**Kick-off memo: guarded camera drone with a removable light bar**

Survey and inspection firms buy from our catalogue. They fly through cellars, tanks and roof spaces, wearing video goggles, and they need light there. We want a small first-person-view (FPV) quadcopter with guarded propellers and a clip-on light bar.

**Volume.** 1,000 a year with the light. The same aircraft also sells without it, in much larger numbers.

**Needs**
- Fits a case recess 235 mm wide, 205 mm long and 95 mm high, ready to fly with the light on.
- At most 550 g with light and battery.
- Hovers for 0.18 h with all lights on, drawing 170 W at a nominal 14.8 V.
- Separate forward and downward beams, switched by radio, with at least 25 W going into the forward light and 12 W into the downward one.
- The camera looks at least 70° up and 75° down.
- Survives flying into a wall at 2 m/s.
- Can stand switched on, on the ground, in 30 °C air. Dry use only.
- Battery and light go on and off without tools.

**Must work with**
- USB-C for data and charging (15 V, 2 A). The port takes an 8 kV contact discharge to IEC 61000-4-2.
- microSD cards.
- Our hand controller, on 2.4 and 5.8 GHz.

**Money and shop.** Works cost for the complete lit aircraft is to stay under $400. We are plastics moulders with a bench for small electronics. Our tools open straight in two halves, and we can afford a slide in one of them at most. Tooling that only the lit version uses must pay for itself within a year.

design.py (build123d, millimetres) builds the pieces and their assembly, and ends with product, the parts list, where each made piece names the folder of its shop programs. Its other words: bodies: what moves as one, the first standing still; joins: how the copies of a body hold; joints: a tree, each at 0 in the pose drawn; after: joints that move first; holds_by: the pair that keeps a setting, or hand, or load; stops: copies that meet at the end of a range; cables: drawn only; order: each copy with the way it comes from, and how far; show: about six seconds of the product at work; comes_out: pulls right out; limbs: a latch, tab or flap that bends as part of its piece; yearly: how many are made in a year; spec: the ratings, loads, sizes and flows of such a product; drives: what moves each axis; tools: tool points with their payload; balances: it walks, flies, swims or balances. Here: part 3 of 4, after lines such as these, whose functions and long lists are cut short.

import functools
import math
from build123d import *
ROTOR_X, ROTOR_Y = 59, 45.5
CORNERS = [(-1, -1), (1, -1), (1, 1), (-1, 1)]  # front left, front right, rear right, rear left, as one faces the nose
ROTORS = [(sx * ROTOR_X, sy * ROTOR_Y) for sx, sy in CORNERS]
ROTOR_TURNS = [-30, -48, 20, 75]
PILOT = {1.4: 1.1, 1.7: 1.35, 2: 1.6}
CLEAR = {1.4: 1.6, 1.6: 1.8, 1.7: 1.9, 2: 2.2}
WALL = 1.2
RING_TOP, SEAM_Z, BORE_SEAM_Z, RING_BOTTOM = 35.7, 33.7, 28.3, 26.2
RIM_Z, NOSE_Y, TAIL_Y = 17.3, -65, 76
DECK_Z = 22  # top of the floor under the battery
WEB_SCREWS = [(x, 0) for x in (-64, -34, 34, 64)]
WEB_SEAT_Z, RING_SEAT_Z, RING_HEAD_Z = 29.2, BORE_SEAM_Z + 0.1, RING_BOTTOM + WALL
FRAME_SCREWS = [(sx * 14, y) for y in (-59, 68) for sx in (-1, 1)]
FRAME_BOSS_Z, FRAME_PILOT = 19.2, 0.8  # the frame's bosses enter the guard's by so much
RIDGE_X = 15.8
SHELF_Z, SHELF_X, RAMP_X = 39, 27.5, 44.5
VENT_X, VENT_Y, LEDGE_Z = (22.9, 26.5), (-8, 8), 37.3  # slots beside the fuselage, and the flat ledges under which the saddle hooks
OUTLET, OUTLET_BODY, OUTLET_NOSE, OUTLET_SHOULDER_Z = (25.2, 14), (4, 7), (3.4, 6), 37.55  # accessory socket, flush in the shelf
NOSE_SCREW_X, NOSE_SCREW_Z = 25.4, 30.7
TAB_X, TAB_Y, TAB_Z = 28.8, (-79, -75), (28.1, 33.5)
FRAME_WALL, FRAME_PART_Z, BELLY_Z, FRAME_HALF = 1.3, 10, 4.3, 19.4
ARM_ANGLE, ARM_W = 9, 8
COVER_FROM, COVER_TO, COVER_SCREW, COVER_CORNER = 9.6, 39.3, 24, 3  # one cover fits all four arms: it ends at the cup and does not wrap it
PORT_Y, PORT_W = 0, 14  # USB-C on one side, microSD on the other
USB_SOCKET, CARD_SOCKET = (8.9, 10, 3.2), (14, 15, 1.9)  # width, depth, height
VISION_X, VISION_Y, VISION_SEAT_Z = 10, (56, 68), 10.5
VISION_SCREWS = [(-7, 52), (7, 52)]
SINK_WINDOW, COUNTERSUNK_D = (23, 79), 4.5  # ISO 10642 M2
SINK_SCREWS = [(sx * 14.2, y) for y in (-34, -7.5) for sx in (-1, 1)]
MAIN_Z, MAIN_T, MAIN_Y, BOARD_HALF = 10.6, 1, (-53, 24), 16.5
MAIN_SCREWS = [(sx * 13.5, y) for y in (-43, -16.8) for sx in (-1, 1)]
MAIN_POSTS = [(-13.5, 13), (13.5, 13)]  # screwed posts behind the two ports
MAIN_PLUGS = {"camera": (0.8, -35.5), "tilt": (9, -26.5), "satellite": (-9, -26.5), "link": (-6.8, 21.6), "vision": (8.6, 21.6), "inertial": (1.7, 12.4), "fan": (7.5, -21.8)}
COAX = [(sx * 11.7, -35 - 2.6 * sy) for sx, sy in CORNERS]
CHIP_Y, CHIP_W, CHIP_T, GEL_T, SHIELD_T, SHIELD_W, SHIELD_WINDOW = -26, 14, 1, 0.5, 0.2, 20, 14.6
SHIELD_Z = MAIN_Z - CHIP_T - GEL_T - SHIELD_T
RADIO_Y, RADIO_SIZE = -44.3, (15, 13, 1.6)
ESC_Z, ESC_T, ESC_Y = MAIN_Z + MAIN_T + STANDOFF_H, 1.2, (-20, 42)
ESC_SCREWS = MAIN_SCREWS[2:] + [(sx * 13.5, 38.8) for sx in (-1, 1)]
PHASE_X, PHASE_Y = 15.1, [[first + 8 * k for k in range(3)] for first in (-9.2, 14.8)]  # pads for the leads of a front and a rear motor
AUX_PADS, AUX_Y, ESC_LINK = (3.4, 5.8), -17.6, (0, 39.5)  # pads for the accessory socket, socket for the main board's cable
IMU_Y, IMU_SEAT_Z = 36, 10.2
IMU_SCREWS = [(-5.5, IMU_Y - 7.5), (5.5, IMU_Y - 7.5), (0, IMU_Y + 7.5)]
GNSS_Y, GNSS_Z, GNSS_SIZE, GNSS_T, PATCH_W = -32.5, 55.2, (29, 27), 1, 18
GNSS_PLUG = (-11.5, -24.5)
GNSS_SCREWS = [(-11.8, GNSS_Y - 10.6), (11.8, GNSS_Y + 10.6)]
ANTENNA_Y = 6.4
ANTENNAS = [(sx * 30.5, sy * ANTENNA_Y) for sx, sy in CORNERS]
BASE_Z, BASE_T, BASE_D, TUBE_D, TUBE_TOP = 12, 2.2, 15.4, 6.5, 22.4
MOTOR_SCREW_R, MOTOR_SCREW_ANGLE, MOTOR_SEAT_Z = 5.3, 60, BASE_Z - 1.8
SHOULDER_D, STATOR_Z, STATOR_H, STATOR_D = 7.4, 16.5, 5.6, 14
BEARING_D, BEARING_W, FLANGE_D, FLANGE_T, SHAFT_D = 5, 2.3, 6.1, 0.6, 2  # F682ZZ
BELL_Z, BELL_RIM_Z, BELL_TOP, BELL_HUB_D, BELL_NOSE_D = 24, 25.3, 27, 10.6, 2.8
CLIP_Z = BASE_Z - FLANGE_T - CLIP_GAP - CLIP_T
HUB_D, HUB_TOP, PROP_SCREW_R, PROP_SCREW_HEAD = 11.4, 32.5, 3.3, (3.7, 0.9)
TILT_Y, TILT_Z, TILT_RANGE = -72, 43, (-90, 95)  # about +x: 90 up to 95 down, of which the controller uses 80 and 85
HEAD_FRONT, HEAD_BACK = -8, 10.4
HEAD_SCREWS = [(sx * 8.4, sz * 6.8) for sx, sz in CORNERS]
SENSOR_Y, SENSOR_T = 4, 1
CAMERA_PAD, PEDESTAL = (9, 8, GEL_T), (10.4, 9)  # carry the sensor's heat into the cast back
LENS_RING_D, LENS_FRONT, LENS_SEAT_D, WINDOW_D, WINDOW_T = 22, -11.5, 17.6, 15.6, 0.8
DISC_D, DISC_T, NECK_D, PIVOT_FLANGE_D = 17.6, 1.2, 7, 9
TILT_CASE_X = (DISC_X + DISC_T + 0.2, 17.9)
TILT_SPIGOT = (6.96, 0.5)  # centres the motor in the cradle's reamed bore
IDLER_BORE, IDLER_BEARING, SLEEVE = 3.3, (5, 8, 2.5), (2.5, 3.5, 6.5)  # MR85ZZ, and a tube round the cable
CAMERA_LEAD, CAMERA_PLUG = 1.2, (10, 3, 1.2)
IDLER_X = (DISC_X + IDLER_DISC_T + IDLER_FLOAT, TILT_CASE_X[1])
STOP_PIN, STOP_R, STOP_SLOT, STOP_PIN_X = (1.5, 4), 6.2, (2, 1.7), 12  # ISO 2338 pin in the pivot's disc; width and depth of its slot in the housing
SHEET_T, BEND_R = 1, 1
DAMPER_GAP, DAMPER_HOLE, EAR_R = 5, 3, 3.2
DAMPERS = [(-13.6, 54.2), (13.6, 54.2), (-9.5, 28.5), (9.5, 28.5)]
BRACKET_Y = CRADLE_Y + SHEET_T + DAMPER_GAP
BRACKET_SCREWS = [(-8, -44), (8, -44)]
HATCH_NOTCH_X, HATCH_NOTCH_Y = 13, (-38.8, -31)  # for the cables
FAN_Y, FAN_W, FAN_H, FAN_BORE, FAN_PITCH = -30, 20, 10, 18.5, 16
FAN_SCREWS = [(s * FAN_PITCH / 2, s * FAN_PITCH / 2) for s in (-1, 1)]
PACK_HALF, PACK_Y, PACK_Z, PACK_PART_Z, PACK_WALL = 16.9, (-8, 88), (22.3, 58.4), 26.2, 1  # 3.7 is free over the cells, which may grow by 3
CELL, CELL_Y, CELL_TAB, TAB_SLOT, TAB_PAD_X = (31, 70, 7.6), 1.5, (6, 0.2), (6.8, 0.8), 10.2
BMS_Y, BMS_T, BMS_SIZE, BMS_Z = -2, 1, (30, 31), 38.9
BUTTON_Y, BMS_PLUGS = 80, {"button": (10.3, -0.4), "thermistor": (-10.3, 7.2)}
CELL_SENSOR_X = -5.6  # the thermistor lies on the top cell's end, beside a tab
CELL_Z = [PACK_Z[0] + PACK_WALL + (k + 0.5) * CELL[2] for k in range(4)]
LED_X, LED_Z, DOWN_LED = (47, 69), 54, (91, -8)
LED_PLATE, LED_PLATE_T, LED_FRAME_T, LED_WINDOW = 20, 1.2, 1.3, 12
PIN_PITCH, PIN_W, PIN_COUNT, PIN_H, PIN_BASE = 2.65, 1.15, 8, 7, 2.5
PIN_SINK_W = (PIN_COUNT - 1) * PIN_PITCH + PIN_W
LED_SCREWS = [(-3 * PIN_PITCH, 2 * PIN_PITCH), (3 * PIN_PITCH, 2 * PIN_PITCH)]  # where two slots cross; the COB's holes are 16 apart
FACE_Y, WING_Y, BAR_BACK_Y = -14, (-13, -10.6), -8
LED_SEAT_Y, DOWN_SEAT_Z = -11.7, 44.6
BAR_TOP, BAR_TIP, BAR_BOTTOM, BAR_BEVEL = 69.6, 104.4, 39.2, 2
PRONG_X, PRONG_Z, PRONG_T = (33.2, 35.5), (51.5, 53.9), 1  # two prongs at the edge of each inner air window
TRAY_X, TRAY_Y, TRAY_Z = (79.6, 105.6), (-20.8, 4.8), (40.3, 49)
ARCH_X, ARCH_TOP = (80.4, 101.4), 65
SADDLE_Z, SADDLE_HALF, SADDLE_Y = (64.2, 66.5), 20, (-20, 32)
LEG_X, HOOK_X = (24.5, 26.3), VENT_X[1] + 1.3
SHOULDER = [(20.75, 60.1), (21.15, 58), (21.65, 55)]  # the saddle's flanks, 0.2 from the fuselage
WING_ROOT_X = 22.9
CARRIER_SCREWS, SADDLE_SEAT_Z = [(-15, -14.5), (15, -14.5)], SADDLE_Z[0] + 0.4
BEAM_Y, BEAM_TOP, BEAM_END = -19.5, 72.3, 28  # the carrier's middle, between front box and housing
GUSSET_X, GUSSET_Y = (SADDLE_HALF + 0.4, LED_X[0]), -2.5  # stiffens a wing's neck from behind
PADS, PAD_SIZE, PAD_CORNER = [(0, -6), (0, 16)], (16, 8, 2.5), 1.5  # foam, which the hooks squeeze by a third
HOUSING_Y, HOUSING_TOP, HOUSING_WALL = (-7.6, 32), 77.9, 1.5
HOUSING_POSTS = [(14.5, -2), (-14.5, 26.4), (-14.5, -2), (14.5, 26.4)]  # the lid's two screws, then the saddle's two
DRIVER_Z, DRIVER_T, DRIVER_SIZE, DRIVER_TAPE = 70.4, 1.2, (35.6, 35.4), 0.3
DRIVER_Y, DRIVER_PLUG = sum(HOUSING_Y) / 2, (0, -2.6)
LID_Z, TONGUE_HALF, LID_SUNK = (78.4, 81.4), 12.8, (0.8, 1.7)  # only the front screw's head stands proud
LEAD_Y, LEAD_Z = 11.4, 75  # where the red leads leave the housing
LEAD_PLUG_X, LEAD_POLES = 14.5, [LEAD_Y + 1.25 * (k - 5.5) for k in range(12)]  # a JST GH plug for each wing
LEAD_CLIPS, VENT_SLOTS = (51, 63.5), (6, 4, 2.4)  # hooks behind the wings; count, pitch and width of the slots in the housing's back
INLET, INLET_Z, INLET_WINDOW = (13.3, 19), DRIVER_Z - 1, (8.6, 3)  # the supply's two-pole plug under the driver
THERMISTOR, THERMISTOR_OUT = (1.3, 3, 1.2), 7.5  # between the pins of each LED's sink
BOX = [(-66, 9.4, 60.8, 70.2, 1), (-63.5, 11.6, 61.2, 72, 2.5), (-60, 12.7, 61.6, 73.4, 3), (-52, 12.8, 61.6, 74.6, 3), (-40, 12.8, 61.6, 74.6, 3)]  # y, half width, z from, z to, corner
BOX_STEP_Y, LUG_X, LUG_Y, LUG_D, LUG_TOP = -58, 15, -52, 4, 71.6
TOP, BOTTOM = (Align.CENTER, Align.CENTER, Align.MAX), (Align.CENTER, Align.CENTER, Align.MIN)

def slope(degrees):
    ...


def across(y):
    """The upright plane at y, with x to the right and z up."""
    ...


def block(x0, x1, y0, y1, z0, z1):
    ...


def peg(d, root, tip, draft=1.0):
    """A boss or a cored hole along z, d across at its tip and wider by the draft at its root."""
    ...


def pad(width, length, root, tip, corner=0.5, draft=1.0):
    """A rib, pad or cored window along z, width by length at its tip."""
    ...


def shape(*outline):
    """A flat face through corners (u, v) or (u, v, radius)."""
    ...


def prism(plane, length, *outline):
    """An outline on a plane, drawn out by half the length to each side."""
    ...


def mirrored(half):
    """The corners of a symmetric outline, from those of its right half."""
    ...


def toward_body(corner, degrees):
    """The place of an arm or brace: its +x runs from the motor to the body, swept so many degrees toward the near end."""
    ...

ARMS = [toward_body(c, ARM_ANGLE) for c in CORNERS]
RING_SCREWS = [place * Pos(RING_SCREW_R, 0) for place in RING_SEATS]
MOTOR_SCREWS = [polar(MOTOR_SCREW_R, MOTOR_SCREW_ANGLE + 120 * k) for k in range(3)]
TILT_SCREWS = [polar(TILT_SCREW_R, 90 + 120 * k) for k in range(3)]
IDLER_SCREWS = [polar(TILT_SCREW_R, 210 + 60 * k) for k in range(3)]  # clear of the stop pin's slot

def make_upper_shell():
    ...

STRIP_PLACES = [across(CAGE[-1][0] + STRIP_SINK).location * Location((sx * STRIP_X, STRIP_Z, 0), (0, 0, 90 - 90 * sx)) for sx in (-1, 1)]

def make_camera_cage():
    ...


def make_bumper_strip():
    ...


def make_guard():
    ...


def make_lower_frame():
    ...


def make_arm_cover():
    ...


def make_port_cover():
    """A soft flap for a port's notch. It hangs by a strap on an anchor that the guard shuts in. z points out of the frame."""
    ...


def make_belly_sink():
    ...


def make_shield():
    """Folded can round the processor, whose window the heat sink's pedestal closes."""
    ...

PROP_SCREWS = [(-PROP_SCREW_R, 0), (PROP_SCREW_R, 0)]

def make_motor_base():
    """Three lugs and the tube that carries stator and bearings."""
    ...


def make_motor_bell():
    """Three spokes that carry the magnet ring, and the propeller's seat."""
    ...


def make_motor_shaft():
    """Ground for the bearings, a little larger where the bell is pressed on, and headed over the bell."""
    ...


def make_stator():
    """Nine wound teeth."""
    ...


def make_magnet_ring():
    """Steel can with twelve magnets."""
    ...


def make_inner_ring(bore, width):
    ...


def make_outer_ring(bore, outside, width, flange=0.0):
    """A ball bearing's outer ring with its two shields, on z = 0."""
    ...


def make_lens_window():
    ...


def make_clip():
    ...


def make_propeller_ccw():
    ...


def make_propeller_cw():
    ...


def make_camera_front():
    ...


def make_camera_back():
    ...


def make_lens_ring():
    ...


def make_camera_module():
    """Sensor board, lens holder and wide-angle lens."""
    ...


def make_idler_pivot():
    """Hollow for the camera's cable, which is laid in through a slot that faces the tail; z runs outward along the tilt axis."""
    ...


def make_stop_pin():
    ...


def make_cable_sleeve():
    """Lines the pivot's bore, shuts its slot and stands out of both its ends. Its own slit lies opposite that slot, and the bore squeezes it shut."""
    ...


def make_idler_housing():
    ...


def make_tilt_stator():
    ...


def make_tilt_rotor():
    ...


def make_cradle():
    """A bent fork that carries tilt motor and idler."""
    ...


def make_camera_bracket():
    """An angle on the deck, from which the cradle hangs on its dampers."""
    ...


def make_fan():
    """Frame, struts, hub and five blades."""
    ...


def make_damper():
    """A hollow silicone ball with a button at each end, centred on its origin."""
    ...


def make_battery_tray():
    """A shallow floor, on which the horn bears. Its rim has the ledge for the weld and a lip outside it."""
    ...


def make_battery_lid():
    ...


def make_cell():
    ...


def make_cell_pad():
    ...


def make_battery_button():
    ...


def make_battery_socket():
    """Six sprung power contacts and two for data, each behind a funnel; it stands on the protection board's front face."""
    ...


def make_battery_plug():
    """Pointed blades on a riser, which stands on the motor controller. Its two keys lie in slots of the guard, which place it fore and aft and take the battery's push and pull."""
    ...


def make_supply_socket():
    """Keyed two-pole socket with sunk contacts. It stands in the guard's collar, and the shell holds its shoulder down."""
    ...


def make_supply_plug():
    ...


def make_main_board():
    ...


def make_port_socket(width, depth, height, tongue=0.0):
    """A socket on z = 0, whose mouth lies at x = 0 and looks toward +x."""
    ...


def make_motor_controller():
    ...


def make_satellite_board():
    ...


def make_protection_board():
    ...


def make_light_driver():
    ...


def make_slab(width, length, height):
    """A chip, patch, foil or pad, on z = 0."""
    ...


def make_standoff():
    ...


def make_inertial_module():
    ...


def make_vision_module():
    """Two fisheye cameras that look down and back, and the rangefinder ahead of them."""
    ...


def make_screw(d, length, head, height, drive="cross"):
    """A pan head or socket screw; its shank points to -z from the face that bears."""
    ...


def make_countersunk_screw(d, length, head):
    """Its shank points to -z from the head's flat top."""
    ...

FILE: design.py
# Light bar. An LED's place: its plate's front face on z = 0, the light toward +z, the two screws toward +y.
FORWARD_LEDS = [across(LED_SEAT_Y).location * Pos(sx * x, LED_Z) for sx in (-1, 1) for x in LED_X]
DOWN_LEDS = [Location(Plane((sx * DOWN_LED[0], DOWN_LED[1], DOWN_SEAT_Z), x_dir=(0, sx, 0), z_dir=(0, 0, -1))) for sx in (-1, 1)]
LEDS = FORWARD_LEDS + DOWN_LEDS
SLOT_FLOOR = LED_PLATE_T + PIN_BASE  # behind an LED's front face
THERMISTORS = [*[across(LED_SEAT_Y + SLOT_FLOOR + THERMISTOR[2]).location * Pos(sx * x, LED_Z + THERMISTOR_OUT) for sx in (-1, 1) for x in LED_X],
               *[Pos(sx * (DOWN_LED[0] - PIN_PITCH), DOWN_LED[1] + THERMISTOR_OUT, DOWN_SEAT_Z + SLOT_FLOOR) for sx in (-1, 1)],
               across(CELL_Y).location * Pos(CELL_SENSOR_X, CELL_Z[-1])]
LED_HOLES = [(x, sy * y) for x, y in LED_SCREWS for sy in (-1, 1)]


def led_frame(more=0.0):
    """The outline of a COB's moulded frame, with the lugs of its two solder tabs."""
    with BuildSketch() as frame:
        RectangleRounded(12.4 + 2 * more, 17.6 + 2 * more, 1.5)
        Rectangle(LED_PLATE - 1 + 2 * more, 5.4 + 2 * more)
    return frame.sketch


@functools.cache
def make_cob_led():
    with BuildPart() as led:
        with BuildSketch():
            Rectangle(LED_PLATE, LED_PLATE)
            with GridLocations(LED_PLATE, LED_PLATE, 2, 2):
                Circle(2.4, mode=Mode.SUBTRACT)
            with Locations(*LED_HOLES):
                Circle(CLEAR[2] / 2, mode=Mode.SUBTRACT)
        extrude(amount=-LED_PLATE_T)
        with BuildSketch():
            add(led_frame())
        extrude(amount=LED_FRAME_T)
        with Locations((0, 0, 0.3)):  # solder tabs, cut short
            Box(LED_PLATE + 1.4, 4, 0.3, align=BOTTOM)
        with Locations((0, 0, LED_FRAME_T)):  # the phosphor
            add(pad(9.6, 9.6, 0, 0.4, 1, 45))
    return led.part


@functools.cache
def make_pin_sink():
    """An extrusion, cross-cut into pins. The LED's seat is z = 0."""
    with BuildPart() as sink:
        Box(PIN_SINK_W, PIN_SINK_W, PIN_BASE, align=TOP)
        with BuildSketch(Plane.XY.offset(-PIN_BASE)), GridLocations(PIN_PITCH, PIN_PITCH, PIN_COUNT, PIN_COUNT):
            Rectangle(PIN_W, PIN_W)
        extrude(amount=-PIN_H)
        with Locations(*LED_SCREWS):
            add(peg(2, 0, -PIN_BASE, 0), mode=Mode.SUBTRACT)  # M2
    return sink.part


def wing():
    """The carrier's right half, before the LEDs' pockets are sunk."""
    (y0, y1), (t0, t1), deck = WING_Y, TRAY_Z, SADDLE_Z[1]
    with BuildPart() as half:
        outline = [(0, deck), (GUSSET_X[0], deck), (GUSSET_X[0], SADDLE_Z[0]), (27.5, 64, 9), (34.8, 56.5, 9), (34.4, 47, 5.5), (WING_ROOT_X, 47), (WING_ROOT_X, 41.2), (30, 41.2), (34.5, BAR_BOTTOM),
                   (TRAY_X[0], BAR_BOTTOM), (TRAY_X[0] + 1.4, t0), (TRAY_X[1], t0), (TRAY_X[1], t1), (BAR_TIP, t1 + 3.5, 8), (BAR_TIP, BAR_TOP, 8.5), (0, BAR_TOP)]
        add(prism(across((y0 + y1) / 2), y1 - y0, *outline))
        face = [(BEAM_END, y0), (36, FACE_Y), (TRAY_X[0], FACE_Y), (TRAY_X[0], y0)]  # the LEDs' raised face, which runs out toward the root
        add(prism(Plane.XY.offset((BAR_BOTTOM + deck) / 2), deck - BAR_BOTTOM, *face) & prism(across(y0), 4, *outline))
        add(prism(Plane.YZ.offset(TRAY_X[0] / 2), TRAY_X[0], (FACE_Y, 42.4), (y1 - 1, BAR_BOTTOM), (FACE_Y, BAR_BOTTOM)), mode=Mode.SUBTRACT)  # its bevelled lower edge
        rail = [(FACE_Y, deck), (FACE_Y, BAR_TOP - BAR_BEVEL), (y0 + 0.2, BAR_TOP), (BAR_BACK_Y, BAR_TOP), (BAR_BACK_Y, deck)]
        add(prism(Plane.YZ.offset(TRAY_X[0] / 2), TRAY_X[0], *rail))
        plan = [(0, BEAM_Y), (SADDLE_HALF + 2, BEAM_Y, 3), (BEAM_END, FACE_Y), (BEAM_END, BAR_BACK_Y), (0, BAR_BACK_Y)]
        neck = [*outline[:3], (BEAM_END, SADDLE_Z[0]), (BEAM_END, BAR_TOP - 1.2), (SADDLE_HALF + 4, BAR_TOP), (SADDLE_HALF + 1, BEAM_TOP), (0, BEAM_TOP)]
        add(prism(Plane.XY.offset(deck), 20, *plan) & prism(across(FACE_Y), 20, *neck))
        add(prism(Plane.XY.offset((SADDLE_Z[0] + 0.1 + BAR_TOP) / 2), BAR_TOP - SADDLE_Z[0] - 0.1, (GUSSET_X[0], y1), (GUSSET_X[1], y1), (GUSSET_X[1], BAR_BACK_Y), (GUSSET_X[0], GUSSET_Y)))
        add([block(*PRONG_X, y1 - 1.6, y1, z - PRONG_T / 2, z + PRONG_T / 2) for z in PRONG_Z])
        add(block(34.5, TRAY_X[0], y1, BAR_BACK_Y + 1, BAR_BOTTOM, BAR_BOTTOM + 2.4))  # lower rail
        clip = [(BAR_BACK_Y, 69.2), (-1.6, 69.2, 1), (-1.6, 64.2, 1), (BAR_BACK_Y + 1.2, 64.2), (BAR_BACK_Y + 1.2, 65.2), (-2.8, 65.2), (-2.8, 68), (BAR_BACK_Y, 68)]
        add([prism(Plane.YZ.offset(x), 3, *clip) for x in LEAD_CLIPS])
        add(prism(across(y0), 6, (ARCH_X[0], t1 - 1), (ARCH_X[1], t1 - 1), (ARCH_X[1], ARCH_TOP, 6.5), (ARCH_X[0], ARCH_TOP, 8)), mode=Mode.SUBTRACT)
        add(block(*TRAY_X, *TRAY_Y, t0, t1))  # tray of the downward LED
        add(prism(Plane.XY.offset(45.2), 5.6, (TRAY_X[0], TRAY_Y[0]), (TRAY_X[0] - 2, TRAY_Y[0]), (73.6, FACE_Y), (TRAY_X[0], FACE_Y)))
        add(prism(across((TRAY_Y[0] + FACE_Y) / 2), FACE_Y - TRAY_Y[0], (TRAY_X[0] - 2, 42.6), (TRAY_X[0], t0), (TRAY_X[0], 42.6)))
        add(prism(across((TRAY_Y[0] + FACE_Y) / 2), FACE_Y - TRAY_Y[0], (TRAY_X[0], t1 - 1), (83.5, t1 - 1), (84.8, t1), (TRAY_X[0], t1)), mode=Mode.SUBTRACT)
        add(block(TRAY_X[0], ARCH_X[1], y1, TRAY_Y[1], DOWN_SEAT_Z + 1.6, t1), mode=Mode.SUBTRACT)  # low behind the arch, where LED and sink slide in
    return half.part


@functools.cache
def make_carrier():
    with BuildPart() as carrier:
        add(wing())
        mirror(about=Plane.YZ)
        with Locations(*CARRIER_SCREWS):
            add(peg(PILOT[2], SADDLE_Z[1], BEAM_TOP - 1, 0), mode=Mode.SUBTRACT)
        planes = [Plane(place) for place in LEDS]
        with BuildSketch(*planes):
            Rectangle(LED_PLATE + 0.5, LED_PLATE + 0.5)
        extrude(amount=-5, mode=Mode.SUBTRACT)
        with BuildSketch(*planes):
            add(led_frame(0.25))
        extrude(amount=LED_FRAME_T + 0.1, mode=Mode.SUBTRACT)
        with BuildSketch(*[plane.offset(0.9) for plane in planes]):  # room for the tabs and their leads
            Rectangle(LED_PLATE + 2.8, 5)
        extrude(amount=-5.9, mode=Mode.SUBTRACT)
        with BuildSketch(*planes):
            RectangleRounded(LED_WINDOW, LED_WINDOW + 0.5, 1.2)
            with Locations(*LED_HOLES):
                Circle(2.6, mode=Mode.SUBTRACT)
            with Locations(*LED_SCREWS):
                Circle(CLEAR[2] / 2)
        extrude(amount=DOWN_SEAT_Z - TRAY_Z[0], mode=Mode.SUBTRACT)
    return carrier.part


@functools.cache
def make_saddle():
    """Deck on the fuselage, with two sprung legs that hook into the shell's slots."""
    (z0, z1), (x0, x1), catch = SADDLE_Z, LEG_X, LEDGE_Z
    with BuildPart() as saddle:
        with BuildSketch(Plane.XY.offset(z0)):
            add(shape(*mirrored([(BOX[-1][1], BOX_STEP_Y + 0.3, 1), (BOX[-1][1], SADDLE_Y[0] - 6, 4), (SADDLE_HALF, SADDLE_Y[0] + 4, 4), (SADDLE_HALF, SADDLE_Y[1], 2)])))
            with Locations((0, LUG_Y)):
                SlotCenterToCenter(2 * LUG_X, LUG_D)
            with Locations((0, -31)):
                RectangleRounded(15, 13, 3, mode=Mode.SUBTRACT)  # leaves the satellite antenna its sky
        extrude(amount=z1 - z0)
        leg = [(RIDGE_X, z0), (RIDGE_X, 63), *SHOULDER, (x0, SHOULDER[-1][1], 0.8), (x0, catch - 4), (x0 + 1, catch - 4), (HOOK_X, catch - 0.7), (HOOK_X, catch), (x1, catch),
               (x1, 61.3), (x0, 61.8), (x0 - 1, z0), (SADDLE_HALF + 1, z1), (RIDGE_X, z1)]
        for sx in (-1, 1):
            add(prism(Plane.XZ, VENT_Y[1] - VENT_Y[0] - 0.6, *[(sx * p[0], *p[1:]) for p in leg]))
            add(block(sx * SADDLE_HALF, sx * HOOK_X, VENT_Y[0], GUSSET_Y + 0.3, z0 - 0.3, z1), mode=Mode.SUBTRACT)  # room for the wing's gusset
        with Locations((-LUG_X, LUG_Y), (LUG_X, LUG_Y)):
            add(peg(LUG_D, z0, z0 - 0.8, 0))
            add(peg(PILOT[1.4], z1, z0 - 0.8, 0), mode=Mode.SUBTRACT)
        with Locations(*CARRIER_SCREWS, *HOUSING_POSTS[2:]):
            add(peg(4.2, z0 - 2, SADDLE_SEAT_Z, 0), mode=Mode.SUBTRACT)
        with Locations(*CARRIER_SCREWS, *HOUSING_POSTS):  # the lid's screws end over two of these
            add(peg(CLEAR[2], z0, z1, 0), mode=Mode.SUBTRACT)
    return saddle.part


@functools.cache
def make_saddle_pad():
    with BuildPart() as foam:
        with BuildSketch():
            RectangleRounded(*PAD_SIZE[:2], PAD_CORNER)
        extrude(amount=PAD_SIZE[2])
    return foam.part


@functools.cache
def make_housing():
    (y0, y1), z0 = HOUSING_Y, SADDLE_Z[1]
    with BuildPart() as housing:
        with BuildSketch(Plane.XY.offset(z0)), Locations((0, DRIVER_Y)):
            RectangleRounded(2 * SADDLE_HALF, y1 - y0, 1.5)
        extrude(amount=HOUSING_TOP - z0)
        add(block(-SADDLE_HALF - 2.6, -SADDLE_HALF + 1, y0 + 2, 1, BAR_TOP + 0.3, 73.8))  # shields the leads from the front
        with BuildSketch(Plane.XY.offset(z0 + WALL)), Locations((0, DRIVER_Y)):
            RectangleRounded(2 * (SADDLE_HALF - HOUSING_WALL), y1 - y0 - 2 * HOUSING_WALL, 0.8)
        extrude(amount=HOUSING_TOP - z0, mode=Mode.SUBTRACT)
        with Locations(*HOUSING_POSTS):
            add(peg(4.6, z0, DRIVER_Z, 0))
            add(peg(PILOT[2], z0, DRIVER_Z, 0), mode=Mode.SUBTRACT)
        add(block(-TONGUE_HALF - 0.2, TONGUE_HALF + 0.2, y0, y0 + HOUSING_WALL, LEAD_Z - 1.5, HOUSING_TOP), mode=Mode.SUBTRACT)  # the lid's tongue fills this
        add(block(-SADDLE_HALF, SADDLE_HALF, LEAD_POLES[0] - 2.7, INLET[1] + INLET_WINDOW[0] / 2, INLET_Z + 1, HOUSING_TOP), mode=Mode.SUBTRACT)  # notches for the wings' plugs and for air
        with BuildSketch(across(y1)), Locations((0, 72.4)), GridLocations(VENT_SLOTS[1], 0, VENT_SLOTS[0], 1):
            SlotOverall(8.4, VENT_SLOTS[2], rotation=90)
        extrude(amount=HOUSING_WALL, mode=Mode.SUBTRACT)
        with BuildSketch(Plane.XY.offset(z0)), Locations((0, DRIVER_Y)):  # room for the coils
            RectangleRounded(2 * SADDLE_HALF - 7, 23, 2)
        extrude(amount=WALL, mode=Mode.SUBTRACT)
        with BuildSketch(Plane.YZ.offset(SADDLE_HALF)), Locations((INLET[1], INLET_Z)):  # the supply's plug passes here
            RectangleRounded(*INLET_WINDOW, 0.5)
        extrude(amount=-HOUSING_WALL, mode=Mode.SUBTRACT)
        with BuildSketch(across(y0)), Locations((0, LEAD_Z - 1.9)):  # the receiver's lead
            SlotOverall(4, 1.8)
        extrude(amount=-HOUSING_WALL, mode=Mode.SUBTRACT)
    return housing.part


@functools.cache
def make_housing_lid():
    (y0, y1), (z0, z1) = HOUSING_Y, LID_Z
    with BuildPart() as lid:
        with BuildSketch(Plane.XY.offset(z0)), Locations((0, DRIVER_Y)):
            RectangleRounded(2 * SADDLE_HALF, y1 - y0, 1.5)
        extrude(amount=z1 - z0)
        fillet(lid.faces().sort_by(Axis.Z)[-1].edges(), 1)
        with BuildSketch(Plane.XY.offset(z0)), Locations((0, DRIVER_Y)):
            RectangleRounded(2 * (SADDLE_HALF - HOUSING_WALL), y1 - y0 - 2 * HOUSING_WALL, 0.8)
        extrude(amount=z1 - z0 - WALL, mode=Mode.SUBTRACT)
        add(block(-TONGUE_HALF, TONGUE_HALF, y0, y0 + HOUSING_WALL, LEAD_Z - 0.9, z0))
        add(block(-TONGUE_HALF, TONGUE_HALF, y1 - HOUSING_WALL, y1, HOUSING_TOP, z0))
        with Locations(*HOUSING_POSTS[:2]):  # posts that clamp the driver board
            add(peg(4.6, z1 - 0.5, DRIVER_Z + DRIVER_T, 0))
            add(peg(6, z1 - 0.5, z0, 0))
            add(peg(CLEAR[2], z1, DRIVER_Z, 0), mode=Mode.SUBTRACT)
        for place, sunk in zip(HOUSING_POSTS, LID_SUNK):
            with Locations(place):
                add(peg(4.1, z1, z1 - sunk, 0), mode=Mode.SUBTRACT)
        with BuildSketch(Plane.XY.offset(z0)), Locations((0, DRIVER_Y)):  # the driver's heat sink stands flush in this window
            RectangleRounded(PIN_SINK_W + 3, PIN_SINK_W + 3, 1.5)
        extrude(amount=z1 - z0, mode=Mode.SUBTRACT)
    return lid.part


def box_skin(inset=0.0):
    with BuildPart() as skin:
        for row in BOX:
            y, half, z0, z1, corner = row
            with BuildSketch(across(y + inset * ((row is BOX[0]) - (row is BOX[-1])))), Locations((0, (z0 + z1) / 2)):
                RectangleRounded(2 * (half - inset), z1 - z0 - 2 * inset, max(corner - inset, 0.5))
        loft(ruled=True)
    return skin.part


@functools.cache
def make_front_box():
    """Cap over the beams' radio switch; its nose hangs down in front of the saddle."""
    with BuildPart() as box:
        add(box_skin())
        with BuildSketch(Plane.XY.offset(SADDLE_Z[1])), Locations((0, LUG_Y)):
            SlotCenterToCenter(2 * LUG_X, LUG_D)
        extrude(amount=LUG_TOP - SADDLE_Z[1])
        add(box_skin(1.4), mode=Mode.SUBTRACT)
        add(block(-20, 20, BOX_STEP_Y, 0, 50, SADDLE_Z[1]), mode=Mode.SUBTRACT)
        with Locations((-LUG_X, LUG_Y), (LUG_X, LUG_Y)):
            add(peg(CLEAR[1.4], SADDLE_Z[1], LUG_TOP, 0), mode=Mode.SUBTRACT)
        add(block(-1.5, 1.5, BOX[-1][0] - 2, BOX[-1][0], SADDLE_Z[1], SADDLE_Z[1] + 3), mode=Mode.SUBTRACT)  # the lead's way
    return box.part


# Places
DOWNWARD = Rot(180, 0, 0)  # turns a screw so that it enters from below
SPINNERS = [Location((x, y, 0), (0, 0, turn)) for (x, y), turn in zip(ROTORS, ROTOR_TURNS)]
BEARING_SEATS = [Pos(0, 0, BASE_Z - FLANGE_T), Pos(0, 0, TUBE_TOP + FLANGE_T) * DOWNWARD]
HEAD = Pos(0, TILT_Y, TILT_Z)
MOTOR_SIDE, IDLER_SIDE = (Location(Plane((0, TILT_Y, TILT_Z), x_dir=(0, sx, 0), z_dir=(sx, 0, 0))) for sx in (1, -1))
FORWARD, BACKWARD = Rot(90, 0, 0), Rot(-90, 0, 0)  # z toward the nose, z toward the tail
SINKS = [place * Pos(0, 0, -LED_PLATE_T) for place in LEDS] + [Pos(0, DRIVER_Y, DRIVER_Z + DRIVER_T + DRIVER_TAPE) * DOWNWARD]  # the last one cools the driver
PORTS = [Location(Plane((sx * FRAME_HALF, PORT_Y, (FRAME_PART_Z + RIM_Z) / 2), x_dir=(0, sx, 0), z_dir=(sx, 0, 0))) for sx in (-1, 1)]

if __name__ == "__main__":
    tapping_14, tapping_17, tapping_2 = (functools.partial(make_screw, d, head=head, height=height) for d, head, height in ((1.4, 2.7, 1.16), (1.7, 3.2, 1.41), (2, 3.8, 1.66)))
    pan_m16, pan_m2 = functools.partial(make_screw, 1.6, head=3.2, height=1.3), functools.partial(make_screw, 2, head=4, height=1.6)
    socket_m2 = functools.partial(make_screw, 2, head=3.8, height=2, drive="hex")
    assembly = Compound(children=[
        Pos() * make_lower_frame(),  # Lower frame-1
        Pos() * make_guard(),  # Guard-1
        Pos() * make_upper_shell(),  # Upper shell-1
        Pos() * make_camera_cage(),  # Camera cage-1
        *[place * make_bumper_strip() for place in STRIP_PLACES],  # Bumper strip
        *[place * make_arm_cover() for place in ARMS],  # Arm cover
        *[place * make_port_cover() for place in PORTS],  # Port cover
        *[place * Pos(COVER_SCREW, 0, FRAME_PART_Z - WALL) * DOWNWARD * tapping_14(4) for place in ARMS],  # Cover screw
        *[Pos(x, y, FRAME_BOSS_Z + WALL) * tapping_2(6) for x, y in FRAME_SCREWS],  # Frame screw
        *[Pos(x, y, WEB_SEAT_Z - WALL) * DOWNWARD * tapping_17(5) for x, y in WEB_SCREWS],  # Web screw
        *[place * Pos(0, 0, RING_HEAD_Z) * DOWNWARD * tapping_14(4) for place in RING_SCREWS],  # Ring screw
        *[Pos(sx * NOSE_SCREW_X, TAB_Y[0] + 1.6, NOSE_SCREW_Z) * FORWARD * tapping_17(6) for sx in (-1, 1)],  # Nose screw
        *[place * make_motor_base() for place in ARMS],  # Motor base
        *[place * make_stator() for place in ARMS],  # Stator
        *[place * seat * make_outer_ring(SHAFT_D, BEARING_D, BEARING_W, FLANGE_D) for place in ARMS for seat in BEARING_SEATS],  # Motor bearing outer ring
        *[place * seat * make_inner_ring(SHAFT_D, BEARING_W) for place in ARMS for seat in BEARING_SEATS],  # Motor bearing inner ring
        *[place * Pos(x, y, MOTOR_SEAT_Z) * DOWNWARD * pan_m16(4) for place in ARMS for x, y in MOTOR_SCREWS],  # Motor screw
        *[place * make_motor_bell() for place in SPINNERS],  # Motor bell
        *[place * make_magnet_ring() for place in SPINNERS],  # Magnet ring
        *[place * make_motor_shaft() for place in SPINNERS],  # Motor shaft
        *[Pos(x, y, CLIP_Z) * make_clip() for x, y in ROTORS],  # Shaft clip
        *[place * make_propeller_ccw() for place in SPINNERS[0::2]],  # Propeller CCW
        *[place * make_propeller_cw() for place in SPINNERS[1::2]],  # Propeller CW
        *[place * Pos(x, y, HUB_TOP) * make_screw(2, 8, *PROP_SCREW_HEAD, "hex") for place in SPINNERS for x, y in PROP_SCREWS],  # Propeller screw
        HEAD * make_camera_front(),  # Camera front-1
        HEAD * make_camera_back(),  # Camera back-1
        HEAD * make_camera_module(),  # Camera module-1
        HEAD * Pos(0, SENSOR_Y + SENSOR_T, 0) * BACKWARD * make_slab(*CAMERA_PAD),  # Camera gel pad-1
        HEAD * Pos(0, HEAD_FRONT, 0) * FORWARD * make_lens_ring(),  # Lens ring-1
        HEAD * Pos(0, LENS_FRONT + WINDOW_T + 0.1, 0) * FORWARD * make_lens_window(),  # Lens window-1
        *[HEAD * Pos(x, SENSOR_Y + SENSOR_T + WALL, z) * BACKWARD * tapping_14(6) for x, z in HEAD_SCREWS],  # Camera screw
        MOTOR_SIDE * make_tilt_rotor(),  # Tilt rotor-1
        MOTOR_SIDE * make_tilt_stator(),  # Tilt stator-1
        IDLER_SIDE * make_idler_pivot(),  # Idler pivot-1
        IDLER_SIDE * Pos(0, STOP_R, STOP_PIN_X) * make_stop_pin(),  # Stop pin-1
        IDLER_SIDE * make_cable_sleeve(),  # Cable sleeve-1
        IDLER_SIDE * make_idler_housing(),  # Idler housing-1
        IDLER_SIDE * Pos(0, 0, IDLER_X[0]) * make_outer_ring(*IDLER_BEARING),  # Idler bearing outer ring-1
        IDLER_SIDE * Pos(0, 0, IDLER_X[0]) * make_inner_ring(*IDLER_BEARING[::2]),  # Idler bearing inner ring-1
        Pos() * make_cradle(),  # Cradle-1
        *[side * Pos(x, y, TILT_CASE_X[1] + SHEET_T) * pan_m16(3) for side, places in ((MOTOR_SIDE, TILT_SCREWS), (IDLER_SIDE, IDLER_SCREWS)) for x, y in places],  # Cradle screw
        *[Pos(x, BRACKET_Y - DAMPER_GAP / 2, z) * FORWARD * make_damper() for x, z in DAMPERS],  # Damper
        Pos() * make_camera_bracket(),  # Camera bracket-1
        *[Pos(x, y, DECK_Z + SHEET_T) * tapping_17(5) for x, y in BRACKET_SCREWS],  # Bracket screw
        Pos(0, FAN_Y, DECK_Z + SHEET_T) * make_fan(),  # Fan-1
        *[Pos(x, FAN_Y + y, DECK_Z) * DOWNWARD * tapping_17(5) for x, y in FAN_SCREWS],  # Fan screw
        Pos() * make_belly_sink(),  # Belly heat sink-1
        *[Pos(x, y, BELLY_Z) * DOWNWARD * make_countersunk_screw(2, 4, COUNTERSUNK_D) for x, y in SINK_SCREWS],  # Sink screw

        Pos(0, 0, MAIN_Z) * make_main_board(),  # Main board-1
        Pos(FRAME_HALF - 0.1, PORT_Y, MAIN_Z + MAIN_T) * make_port_socket(*USB_SOCKET, 6.7),  # USB socket-1
        Pos(-BOARD_HALF, PORT_Y, MAIN_Z + MAIN_T) * Rot(0, 0, 180) * make_port_socket(*CARD_SOCKET),  # Card socket-1
        Pos(0, CHIP_Y, MAIN_Z - CHIP_T) * make_slab(CHIP_W, CHIP_W, CHIP_T),  # Processor-1
        Pos(0, CHIP_Y, SHIELD_Z) * make_shield(),  # Shield-1
        Pos(0, RADIO_Y, MAIN_Z - RADIO_SIZE[2]) * make_slab(*RADIO_SIZE),  # Radio module-1
        *[Pos(0, y, MAIN_Z - t - GEL_T) * make_slab(CHIP_W - 1, CHIP_W - 1, GEL_T) for y, t in ((CHIP_Y, CHIP_T), (RADIO_Y, RADIO_SIZE[2]))],  # Gel pad
        *[Pos(x, y, MAIN_Z + MAIN_T) * make_standoff() for x, y in MAIN_SCREWS[2:]],  # Standoff
        *[Pos(x, y, z) * pan_m2(4) for places, z in ((MAIN_SCREWS, MAIN_Z + MAIN_T), (ESC_SCREWS, ESC_Z + ESC_T)) for x, y in places[:2]],  # Board screw
        Pos(0, 0, ESC_Z) * make_motor_controller(),  # Motor controller-1
        *[Pos(x, y, z) * tapping_17(5) for places, z in ((ESC_SCREWS[2:], ESC_Z + ESC_T), (MAIN_POSTS, MAIN_Z + MAIN_T)) for x, y in places],  # Controller screw
        Pos() * make_battery_plug(),  # Battery plug-1
        Pos(*OUTLET) * make_supply_socket(),  # Supply socket-1
        Pos(*OUTLET) * make_supply_plug(),  # Supply plug-1
        Pos() * make_vision_module(),  # Vision module-1
        *[Pos(x, y, VISION_SEAT_Z + 1) * tapping_17(5) for x, y in VISION_SCREWS],  # Vision screw
        Pos(0, 0, IMU_SEAT_Z) * make_inertial_module(),  # Inertial module-1
        *[Pos(x, y, IMU_SEAT_Z + 1) * tapping_17(5) for x, y in IMU_SCREWS],  # Inertial screw
        Pos(0, 0, GNSS_Z) * make_satellite_board(),  # Satellite board-1
        Pos(0, GNSS_Y, GNSS_Z + GNSS_T) * make_slab(PATCH_W, PATCH_W, 4),  # Patch antenna-1
        *[Pos(x, y, GNSS_Z) * DOWNWARD * tapping_17(5) for x, y in GNSS_SCREWS],  # Satellite screw
        *[Pos(x, y, RING_BOTTOM + WALL) * make_slab(12, 5, 0.3) for x, y in ANTENNAS],  # Foil antenna
        Pos() * make_battery_tray(),  # Battery tray-1
        Pos() * make_battery_lid(),  # Battery lid-1
        *[Pos(0, CELL_Y, z) * make_cell() for z in CELL_Z],  # Cell
        Pos(0, CELL_Y + CELL[1] / 2, CELL_Z[-1] + CELL[2] / 2) * make_cell_pad(),  # Cell pad-1
        Pos(0, BMS_Y + BMS_T, BMS_Z) * FORWARD * make_protection_board(),  # Protection board-1
        Pos() * make_battery_socket(),  # Battery socket-1
        Pos(0, BUTTON_Y, PACK_Z[1] - PACK_WALL) * make_battery_button(),  # Power button-1
        Pos() * make_saddle(),  # Saddle-1
        *[Pos(x, y, SADDLE_Z[0] - PAD_SIZE[2]) * make_saddle_pad() for x, y in PADS],  # Saddle pad
        Pos() * make_carrier(),  # Carrier-1
        *[place * make_cob_led() for place in LEDS],  # COB LED
        *[place * make_pin_sink() for place in SINKS],  # LED heat sink
        *[place * Pos(x, y, LED_SEAT_Y - FACE_Y) * socket_m2(6) for place in FORWARD_LEDS for x, y in LED_SCREWS],  # Face screw
        *[place * Pos(x, y, DOWN_SEAT_Z - TRAY_Z[0]) * socket_m2(8) for place in DOWN_LEDS for x, y in LED_SCREWS],  # Tray screw
        *[place * make_slab(*THERMISTOR) for place in THERMISTORS],  # Thermistor
        Pos() * make_housing(),  # Housing-1
        Pos(0, 0, DRIVER_Z) * make_light_driver(),  # Light driver-1
        Pos(0, DRIVER_Y, DRIVER_Z + DRIVER_T) * make_slab(PIN_SINK_W - 0.7, PIN_SINK_W - 0.7, DRIVER_TAPE),  # Thermal tape-1
        Pos() * make_housing_lid(),  # Housing lid-1
        *[Pos(x, y, LID_Z[1] - sunk) * tapping_2(14) for (x, y), sunk in zip(HOUSING_POSTS, LID_SUNK)],  # Lid screw
        *[Pos(x, y, SADDLE_SEAT_Z) * DOWNWARD * tapping_2(6) for x, y in CARRIER_SCREWS],  # Saddle screw
        *[Pos(x, y, SADDLE_SEAT_Z) * DOWNWARD * tapping_2(5) for x, y in HOUSING_POSTS[2:]],  # Housing screw
        Pos(0, LUG_Y + 2, SADDLE_Z[1]) * make_slab(16, 11, 3.5),  # Radio switch-1
        Pos() * make_front_box(),  # Front box-1
        *[Pos(sx * LUG_X, LUG_Y, LUG_TOP) * tapping_14(8) for sx in (-1, 1)],  # Box screw
    ])


def copies(name, count, first=1):
    return [f"{name}-{k}" for k in range(first, first + count)]


def share(name, k, count):
    """The copies of a piece that belong to the k-th of several like groups."""
    return copies(name, count, (k - 1) * count + 1)


def put(names, way=None, travel=30, **more):
    return {"put": [names] if isinstance(names, str) else names, **({"from": way, "travel": travel} if way else {}), **more}


def made(name, material, finish, **more):
    return {name: {"folder": name.lower().replace(" ", "_"), "material": material, "finish": finish, **more}}


def thread(d, pitch, x, y, z0, z1, male=False):
    return {"male": male, "d": d, "pitch": pitch, "from": [x, y, z0], "to": [x, y, z1]}


UP, DOWN, AHEAD, ASTERN, RIGHT, LEFT = [0, 0, 1], [0, 0, -1], [0, -1, 0], [0, 1, 0], [1, 0, 0], [-1, 0, 0]
GREY, DARK, BLACK = "#55585e plastic", "#2a2b2f plastic", "#161618 plastic"
BLACK_METAL, GREY_METAL = "#1a1b1d paint", "#38393d paint"  # of the made pieces only the two castings are painted, the others are anodised
ROTOR_NAMES = ["front left rotor", "front right rotor", "rear right rotor", "rear left rotor"]
PROPELLERS = ["Propeller CCW-1", "Propeller CW-1", "Propeller CCW-2", "Propeller CW-2"]
FOUR = range(1, 5)
IDLER_PARTS, CRADLE_SHIFT = ["Idler housing-1", "Idler bearing outer ring-1", "Idler bearing inner ring-1"], TILT_SPIGOT[1] + 0.05  # the idler slides in to let the cradle over the spigot
# The machine screws of motors, cradle, boards and sinks are set with thread lock.
SCREWS = {"Cover screw": "TAPPING 1.4x4", "Ring screw": "TAPPING 1.4x4", "Camera screw": "TAPPING 1.4x6", "Web screw": "TAPPING 1.7x5", "Bracket screw": "TAPPING 1.7x5", "Fan screw": "TAPPING 1.7x5",
          "Controller screw": "TAPPING 1.7x5", "Vision screw": "TAPPING 1.7x5", "Inertial screw": "TAPPING 1.7x5", "Satellite screw": "TAPPING 1.7x5", "Nose screw": "TAPPING 1.7x6",
          "Saddle screw": "TAPPING 2x6", "Housing screw": "TAPPING 2x5", "Frame screw": "TAPPING 2x6", "Lid screw": "TAPPING 2x14", "Cradle screw": "ISO7045 M1.6x3", "Motor screw": "ISO7045 M1.6x4",
          "Sink screw": "ISO10642 M2x4", "Board screw": "ISO7045 M2x4", "Face screw": "ISO4762 M2x6", "Tray screw": "ISO4762 M2x8"}
MOTOR = "frameless brushless outrunner motor 1406, 9 slots 12 poles, 3600 rpm/V, 17 V 12 A"
TILT_MOTOR = "flat brushless gimbal motor 17.6 x 4.6 with bearings, two linear Hall sensors in quadrature, a 7 mm spigot and a square output stub, 3.3 V 0.6 A"
PACK_CONNECTOR, SUPPLY_CONNECTOR = "keyed blade battery connector, 6 power poles for 50 A and 2 for data", "keyed two-pole connector with sunk contacts and leads, 30 V 5 A"
MOTOR_BEARING, TILT_BEARING = "flanged ball bearing F682ZZ 2 x 5 x 2.3", "ball bearing MR85ZZ 5 x 8 x 2.5"


def motor_steps(k):
    outer, inner = share("Motor bearing outer ring", k, 2), share("Motor bearing inner ring", k, 2)
    return [{"group": f"bell {k}", "steps": [put(f"Motor bell-{k}"), put(f"Motor shaft-{k}", UP), put(f"Magnet ring-{k}", DOWN)]},
            {"group": f"motor {k}", "steps": [put(f"Motor base-{k}"), put(f"Stator-{k}", UP), put([outer[0], inner[0]], DOWN), put([outer[1], inner[1]], UP),
                                              put(f"@bell {k}", UP), put(f"Shaft clip-{k}", LEFT, 12)]},
            put(f"@motor {k}", UP), put(share("Motor screw", k, 3), DOWN)]


def led_steps():
    slide = [[0, 0, 3.6], [0, 30, 0]]
    return [put(copies("COB LED", 4), ASTERN), put(copies("LED heat sink", 4), ASTERN), put(copies("Face screw", 8), AHEAD),
            put(copies("COB LED", 2, 5), path=slide), put(copies("LED heat sink", 2, 5), path=[[0, 0, 0.8], [0, 30, 0]]), put(copies("Tray screw", 4), DOWN),
            put(copies("Thermistor", len(LEDS)), ASTERN)]


def lead(d, finish, *corners, body="airframe", first=None):
    """A cable along straight runs, bent at each corner to a radius of three diameters where the runs are long enough. first: the body that holds its start."""
    points = [Vector(p) for p in corners]
    ways = [(b - a).normalized() for a, b in zip(points, points[1:])]
    through = [[first or body, points[0], ways[0]]]
    for before, corner, after, way_in, way_out in zip(points, points[1:], points[2:], ways, ways[1:]):
        reach = min(max(3.2 * d * slope(way_in.get_angle(way_out) / 2), 1), 0.49 * (corner - before).length * (1 + (before is points[0])), 0.49 * (after - corner).length * (1 + (after is points[-1])))
        through += [[body, corner - way_in * reach, way_in], [body, corner + way_out * reach, way_out]]
    through.append([body, points[-1], ways[-1]])
    return {"d": d, "finish": finish, "through": [[on, [round(v, 2) for v in at], [round(v, 3) for v in way]] for on, at, way in through]}


def phase_lead(corner, lane):
    """AWG 22 in FEP, from the stator along the arm, past the cover's boss and outside the board's screw, to a pad of the motor controller. Lane 0 lies nearest the controller."""
    (sx, sy), place, d = corner, toward_body(corner, ARM_ANGLE), 1.1
    side, x, pad_y = sx * sy * (1 - lane), PHASE_X + 1.15 * (1 - lane), sorted(PHASE_Y[sy > 0], reverse=sy > 0)[(1, 0, 2)[lane]]
    v, low = 0.95 * side, (11.7, 12.45, 11.7)[lane]
    past, high, on_pad = sx * sy * (2.1, 2.1, -2.1)[lane], (10.8, 12, 11.7)[lane], ESC_Z + ESC_T + d / 2
    along = [(5.4, 1.15 * side, STATOR_Z - 1.1), (5.4, v, low), (19.3, v, low), (22.3, past, high), (25.7, past, high), (28.7, v, low), (35, v, low),
             ((ROTOR_X - x) / math.cos(math.radians(ARM_ANGLE)), v, 14.3)]
    (wide, high), screw_y = ((17.3, 18.9), (16.3, 17.9), (16.1, 19.9))[lane], ESC_SCREWS[2 * (sy > 0)][1]
    inside = [*[(sx * x, -30, 14.3)] * (sy < 0), (sx * wide, screw_y + 4.8 * sy, high), (sx * wide, screw_y - 3 * sy, high)]
    onward = [(sx * x, screw_y - 7.5 * sy, on_pad + 2), (sx * x, pad_y + 5 * sy, on_pad + 2)] * (lane != 1)
    return lead(d, ("red", "white", "black")[lane] + " rubber", *[(place * Pos(*p)).position for p in along], *inside, *onward, (sx * PHASE_X, pad_y + 1.5 * sy, on_pad), (sx * PHASE_X, pad_y, on_pad))


def behind_rail(sx, x, y, z):
    """Corners of a lane behind the wing's gusset, from x to the gusset's end."""
    depth = (GUSSET_Y - BAR_BACK_Y) * (GUSSET_X[1] - x) / (GUSSET_X[1] - GUSSET_X[0])
    return [(sx * x, y + depth, z), (sx * GUSSET_X[1], y, z)]


def from_plug(sx, k):
    """Corners of the way from pole k of a wing's plug out of the housing and down behind the wing."""
    y = LEAD_POLES[k]
    return [(sx * (LEAD_PLUG_X + 2.5), y, DRIVER_Z + DRIVER_T + 2.1), (sx * 23.6, y, LEAD_Z + 0.2), (sx * (26 + 0.4 * k), 0.3 * y + 0.8, 68.5)]


def led_lead(sx, k):
    """From the wing's plug, through the clips behind the top rail, to a tab: two for each forward LED, then two for the downward one."""
    tab, rail = LED_PLATE / 2 + 0.7, (-7.3 + 1.05 * (2 - k % 3), 65.9 + 1.1 * (k // 3))
    out = [*from_plug(sx, k), *behind_rail(sx, 30.5 + k, *rail)]
    if k == 0:
        x, y, z = behind_rail(sx, LED_X[0] - tab, *rail)[0]
        out, end = out[:-1], [(x, y, z), (x, y, LED_Z), (x, LED_SEAT_Y - 0.3, LED_Z)]
    elif k < 4:
        x, z = LED_X[k // 2] + (tab if k % 2 else -tab), LED_Z + (0, 1, -1, 0)[k]
        end = [(sx * x, *rail), (sx * x, rail[0], z), (sx * x, LED_SEAT_Y - 0.3, z)]
    else:
        x, y_tab, z = sx * DOWN_LED[0], DOWN_LED[1] + (tab if k == 4 else -tab), DOWN_SEAT_Z - 0.3
        behind = [(sx * 72, *rail), (sx * 73, k + 0.5, 62), (sx * 75, k + 0.5, 49.4)]
        end = [*behind, (x - sx * 3, y_tab + 0.4, 49.4), (x, y_tab, z)] if k == 4 else [*behind, (x, k + 1.5, 49.4), (x, y_tab, 50.4), (x, y_tab, z)]  # the front one lies between the pins
    return lead(0.9, "black rubber" if k == 5 else "red rubber", *out, *end)


def thermistor_lead(sx, n, k):
    """From the last six poles of a wing's plug: lead k of the thermistor on the inner (n = 0), the outer (1) or the downward (2) LED's sink."""
    s, (x, y, z) = 0.7 * k, THERMISTORS[(2, 3, 5)[n]].position
    lane = (-4.2 + s, 65.6 + 0.8 * n)
    out = [*from_plug(sx, 6 + 2 * n + k), *behind_rail(sx, 36.5 + n + 0.5 * k, *lane)]
    down = [(70, *lane), (71, 6.8 + s, 62), (74, 6.8 + s, 50.6 + s), (x, 6.8 + s, 50.6 + s), (x, y + 1.5, z + 0.3 + s)]
    forward = [*[(x, *lane)] * n, (x, lane[0], z + 0.7 - 2 * s), (x, y, z + 0.7 - 2 * s)]
    return lead(0.5, "red rubber", *out, *[(sx * x, y, z) for x, y, z in (down if n == 2 else forward)])


def outlet_lead(k):
    """From the motor controller up through the hatch's right notch and along the right web to the accessory socket."""
    x, y, z, low = OUTLET[0] + 0.8 - 1.6 * k, HATCH_NOTCH_Y[1] - 2.3 + 1.4 * k, 31.3, ESC_Z + ESC_T + 0.6
    return lead(1.2, ("red rubber", "black rubber")[k], (AUX_PADS[k], AUX_Y, low), (AUX_PADS[k], y + 10, low), (10.4 + 1.2 * k, y + 8.6, low), (HATCH_NOTCH_X + 0.9, y, low), (HATCH_NOTCH_X + 0.9, y, z),
                (19 - k, -23.7 + 1.3 * k, z), (x, -13, z), (x, OUTLET[1] - OUTLET_BODY[1] / 2, z))


def supply_lead(k):
    """The bar's own lead, from its plug in the shelf, with a bow of slack, to the driver."""
    (x, y), pole = OUTLET, INLET[1] + 1 - 2 * k
    return lead(1.2, ("red rubber", "black rubber")[k], (x, y + 0.8 - 1.6 * k, SHELF_Z + 8), (x, y + 0.8 - 1.6 * k, 52), (x, pole + 5, 58), (x, pole, 64), (x, pole, INLET_Z), (INLET[0] + 3, pole, INLET_Z))


def pack_lead(d, socket, *corners):
    """From its corners over the protection board's top edge, and down to a socket on that board's front face. The last corner is at the height of that crossing."""
    (x, up), front, (lane, _, top) = BMS_PLUGS[socket], BMS_Y - 3.1, corners[-1]
    return lead(d, "black rubber", *corners, (lane, front, top), (x, front, BMS_Z + up), body="battery")


def antenna_lead(corner, socket):
    (sx, sy), (x, y) = corner, socket
    z, notch = 28.3 + 0.2 * sy, (sx * 16, sum(HATCH_NOTCH_Y) / 2 + 1.8 - 0.9 * sy)
    return lead(0.8, "black rubber", (sx * 25, sy * ANTENNA_Y, RING_BOTTOM + WALL + 0.4), (sx * (20.5 - sy), sy * ANTENNA_Y, z), (sx * (20.5 - sy), -14, z), (*notch, z - 1), (*notch, 18.6),
                (x, y, 17), (x, y, MAIN_Z + MAIN_T + 1.2))


def plug(name, dy=0.0, z=MAIN_Z + MAIN_T + 1):
    """A place at a socket of the main board."""
    return MAIN_PLUGS[name][0], MAIN_PLUGS[name][1] + dy, z


# Rails and what hangs on them
#   Pack: 4 cells, 14.8 V (17 V full); 8 A in hover and 3.3 A for the light, 50 A for seconds.
#   Cell tabs > protection board (60 A fuse, two pairs of transistors in the plus lead, shunt, gauge, a thermistor on the cells) > keyed blade connector > motor controller.
#   The gauge reports charge, current and cell voltages by the connector's two data pins and the link cable; the flight controller also measures the pack, warns and lands.
#   A short press of the pack's button shows the charge; a long one has the gauge open its transistors, which cuts the drives; the hand controller's motor stop comes by radio. There is no wired stop button.
#   Rotor motors: four three-phase bridges on the motor controller, by three soldered leads in each arm. A shunt under each bridge holds it to 11.5 A and trips it at 20 A.
#   No brakes or encoders: back-EMF and current are read at the bridges. A 2 A step-down stage gives the four controllers their 3.3 V 0.1 A; a thermistor watches the board.
#   Main board: 14.8 V 0.8 A, four throttles, telemetry and the pack's bus by the link cable. It makes 3.3 V 0.2 A for flight controller, gyro, barometer and satellite board,
#   3.3 V 2.3 A for radio, card, cameras, tilt motor and fan, and 1.8 V and 0.9 V 3.3 A for the processor, whose further rails are left out
#   The flight controller switches all rails but its own: they stay off during a charge, and go off on the ground if the thermistor at the processor passes 75 C.
#   Fan: 0.15 A from the payload's rail by its own two-pole lead. About 0.5 l/s through tub and grille holds the sink some 35 K over the air, standing still at full load.
#   USB-C: data, and 15 V 2 A to the main board's charger, which feeds the pack 1.7 A back through the link cable. A TVS array at the socket guards the data and CC lines.
#   Tilt motor: 0.6 A over a resettable fuse from the main board's three half bridges, whose gates resistors hold off, with its two Hall signals in the same cable. It finds its angle at the stop pin when it starts.
#   Camera: 3.3 V, three video pairs and its control bus, by 14 micro-coaxial cores of AWG 44 (1.15 across, 1.2 taped), whose shields are the ground.
#   The cores are left untaped behind each plug, so that they fold along it for the way through the idler's bearing.
#   Vision module: the same, by a like bundle. Inertial module: 3.3 V and SPI. Satellite board: 3.3 V and serial data. Four antennas: coaxial leads to the radio module's two switches.
#   Camera, tilt, fan, satellite and antenna plugs are mated through the guard's hatch before the bracket closes it; link, vision and inertial plugs before the motor controller goes on.
#   Light bar: 14.8 V 3.3 A from a 5 A fuse on the motor controller to the accessory socket, and by the bar's own lead to six step-down stages of 0.8 A. Radio switch: 5 V and two channels.
#   Each LED has its own stage and shunt, so that an open lead darkens only that LED. Each wing's twelve leads end in one keyed plug.
#   The LEDs lie on thermal paste. Their small sinks shed full power only in the rotors' intake air. Each sink and the driver have a thermistor on an input of its own:
#   the hottest of a beam dims it from 70 C, and one that reads open or shorted switches it off.
cables = [
    *[phase_lead(corner, lane) for corner in CORNERS for lane in range(3)],
    lead(CAMERA_LEAD, "black rubber", (-6, TILT_Y, TILT_Z), (-19.9, TILT_Y, TILT_Z), (-19.9, -63.3, TILT_Z), (-19.7, -63.3, 31.5), (-15.3, -57, 27.5), (-15.3, -37.6, 27.5), (-15.3, -37.6, 17.6),
         (-7, -46, 16), plug("camera", -10.5, 15), plug("camera", -4), plug("camera", -1.5), first="camera"),
    lead(1, "black rubber", (16.3, TILT_Y, TILT_Z - DISC_D / 2), (16.3, TILT_Y, 29.5), (15.3, -65, 27.5), (15.3, -44, 27.5), (15.9, -37.7, 27.5), (15.9, -37.7, 19.6), plug("tilt", -11.2, 19.4), plug("tilt", z=18.9), plug("tilt")),
    lead(1.2, "black rubber", (*GNSS_PLUG, GNSS_Z - 1), (*GNSS_PLUG, 48), (13, GNSS_PLUG[1], 48), (13, -44, 45), (-13.9, -44, 40), (-13.9, -35, 36), (-13.9, -35, 18.6),
         plug("satellite", z=18.2), plug("satellite")),  # long enough to lay the shell aside
    lead(0.8, "black rubber", (FAN_W / 2, -35.6, 27), (13.8, -35.6, 27), (13.8, -35.6, 16), plug("fan", -6, 15.8), plug("fan", z=15.8), plug("fan")),
    lead(0.9, "black rubber", plug("inertial", 1.5), plug("inertial", 4.5), plug("inertial", 7, 14), plug("inertial", 12.5, 14), plug("inertial", 16, 11.8), plug("inertial", 18.4, 11.8)),
    lead(1.2, "black rubber", plug("vision", 1.5), plug("vision", 4), (9.5, 30, 13.3), (9.5, 45, 13.3), (0, 49, 13.3), (0, VISION_Y[0], 13.3)),
    lead(0.6, "black rubber", plug("link", 1.5), plug("link", 3.5), plug("link", 6, 13.5), (ESC_LINK[0], 41, 13.5), (ESC_LINK[0], 46.5, 13.5), (ESC_LINK[0], 46.5, ESC_Z + ESC_T + 1),
         (ESC_LINK[0], ESC_LINK[1] + 1.5, ESC_Z + ESC_T + 1)),
    *map(antenna_lead, CORNERS, COAX),
    *[way(k) for way in (outlet_lead, supply_lead) for k in (0, 1)],
    *[led_lead(sx, k) for sx in (-1, 1) for k in range(6)],
    *[thermistor_lead(sx, n, k) for sx in (-1, 1) for n in range(3) for k in (0, 1)],
    lead(1.2, "black rubber", (0, LUG_Y + 7.5, SADDLE_Z[1] + 1.5), (0, -36, SADDLE_Z[1] + 1.5), (0, -24, LEAD_Z - 1.9), (0, HOUSING_Y[0] + 3.5, LEAD_Z - 1.9)),
    pack_lead(0.4, "button", *[(x, y, PACK_Z[1] - PACK_WALL - 0.25) for x, y in ((4, BUTTON_Y - 4.5), (4, BUTTON_Y - 7), (13.3, BUTTON_Y - 11), (13.3, 10))]),  # five wires, flat under the lid beside the foam
    pack_lead(0.6, "thermistor", *[(CELL_SENSOR_X, CELL_Y - 0.8, z) for z in (CELL_Z[-1] + THERMISTOR[1] / 2, PACK_Z[1] - 2.5)]),
]


product = {
    "name": "FPV quadcopter with light bar",
    "yearly": 1000,  # aircraft fitted with the bar: the bar is printed; the airframe, with its accessory socket, is the one that is also sold without a bar
    "balances": True,
    "pieces": {
        **made("Lower frame", "PA6-GF30", DARK), **made("Arm cover", "PA6-GF30", DARK), **made("Port cover", "TPU", DARK, flexible=True),
        **made("Guard", "PC-ABS", GREY), **made("Upper shell", "PC-ABS", GREY), **made("Camera cage", "PC-ABS", GREY),
        **made("Bumper strip", "PC-ABS", "#ff9424 plastic"),
        **made("Propeller CCW", "PC", DARK), **made("Propeller CW", "PC", DARK),
        **made("Motor base", "aluminium 7075-T6", BLACK_METAL, threads=[thread(1.6, 0.35, x, y, BASE_Z, BASE_Z + BASE_T) for x, y in MOTOR_SCREWS]),
        **made("Motor bell", "aluminium 7075-T6", BLACK_METAL, threads=[thread(2, 0.4, x, y, BELL_TOP, BELL_Z) for x, y in PROP_SCREWS]),
        **made("Motor shaft", "stainless steel 420", "stainless steel"),
        **made("Camera front", "PC-ABS", DARK), **made("Camera back", "aluminium A380", "#2a2b2f paint"), **made("Lens ring", "aluminium 6061-T6", GREY_METAL),
        **made("Idler pivot", "aluminium 6061-T6", GREY_METAL), **made("Idler housing", "aluminium 6061-T6", GREY_METAL),
        **made("Cradle", "aluminium 5052-H32", BLACK_METAL), **made("Camera bracket", "aluminium 5052-H32", BLACK_METAL),
        **made("Belly heat sink", "aluminium A380", BLACK_METAL),
        **made("Shield", "nickel silver", "nickel silver"),
        **made("Main board", "FR4", "black plastic"), **made("Motor controller", "FR4", "black plastic"), **made("Satellite board", "FR4", "black plastic"),
        **made("Protection board", "FR4", "green plastic"), **made("Light driver", "FR4", "green plastic"),
        **made("Battery tray", "PC-ABS V0", GREY), **made("Battery lid", "PC-ABS V0", GREY), **made("Cell pad", "foam", "black rubber"),
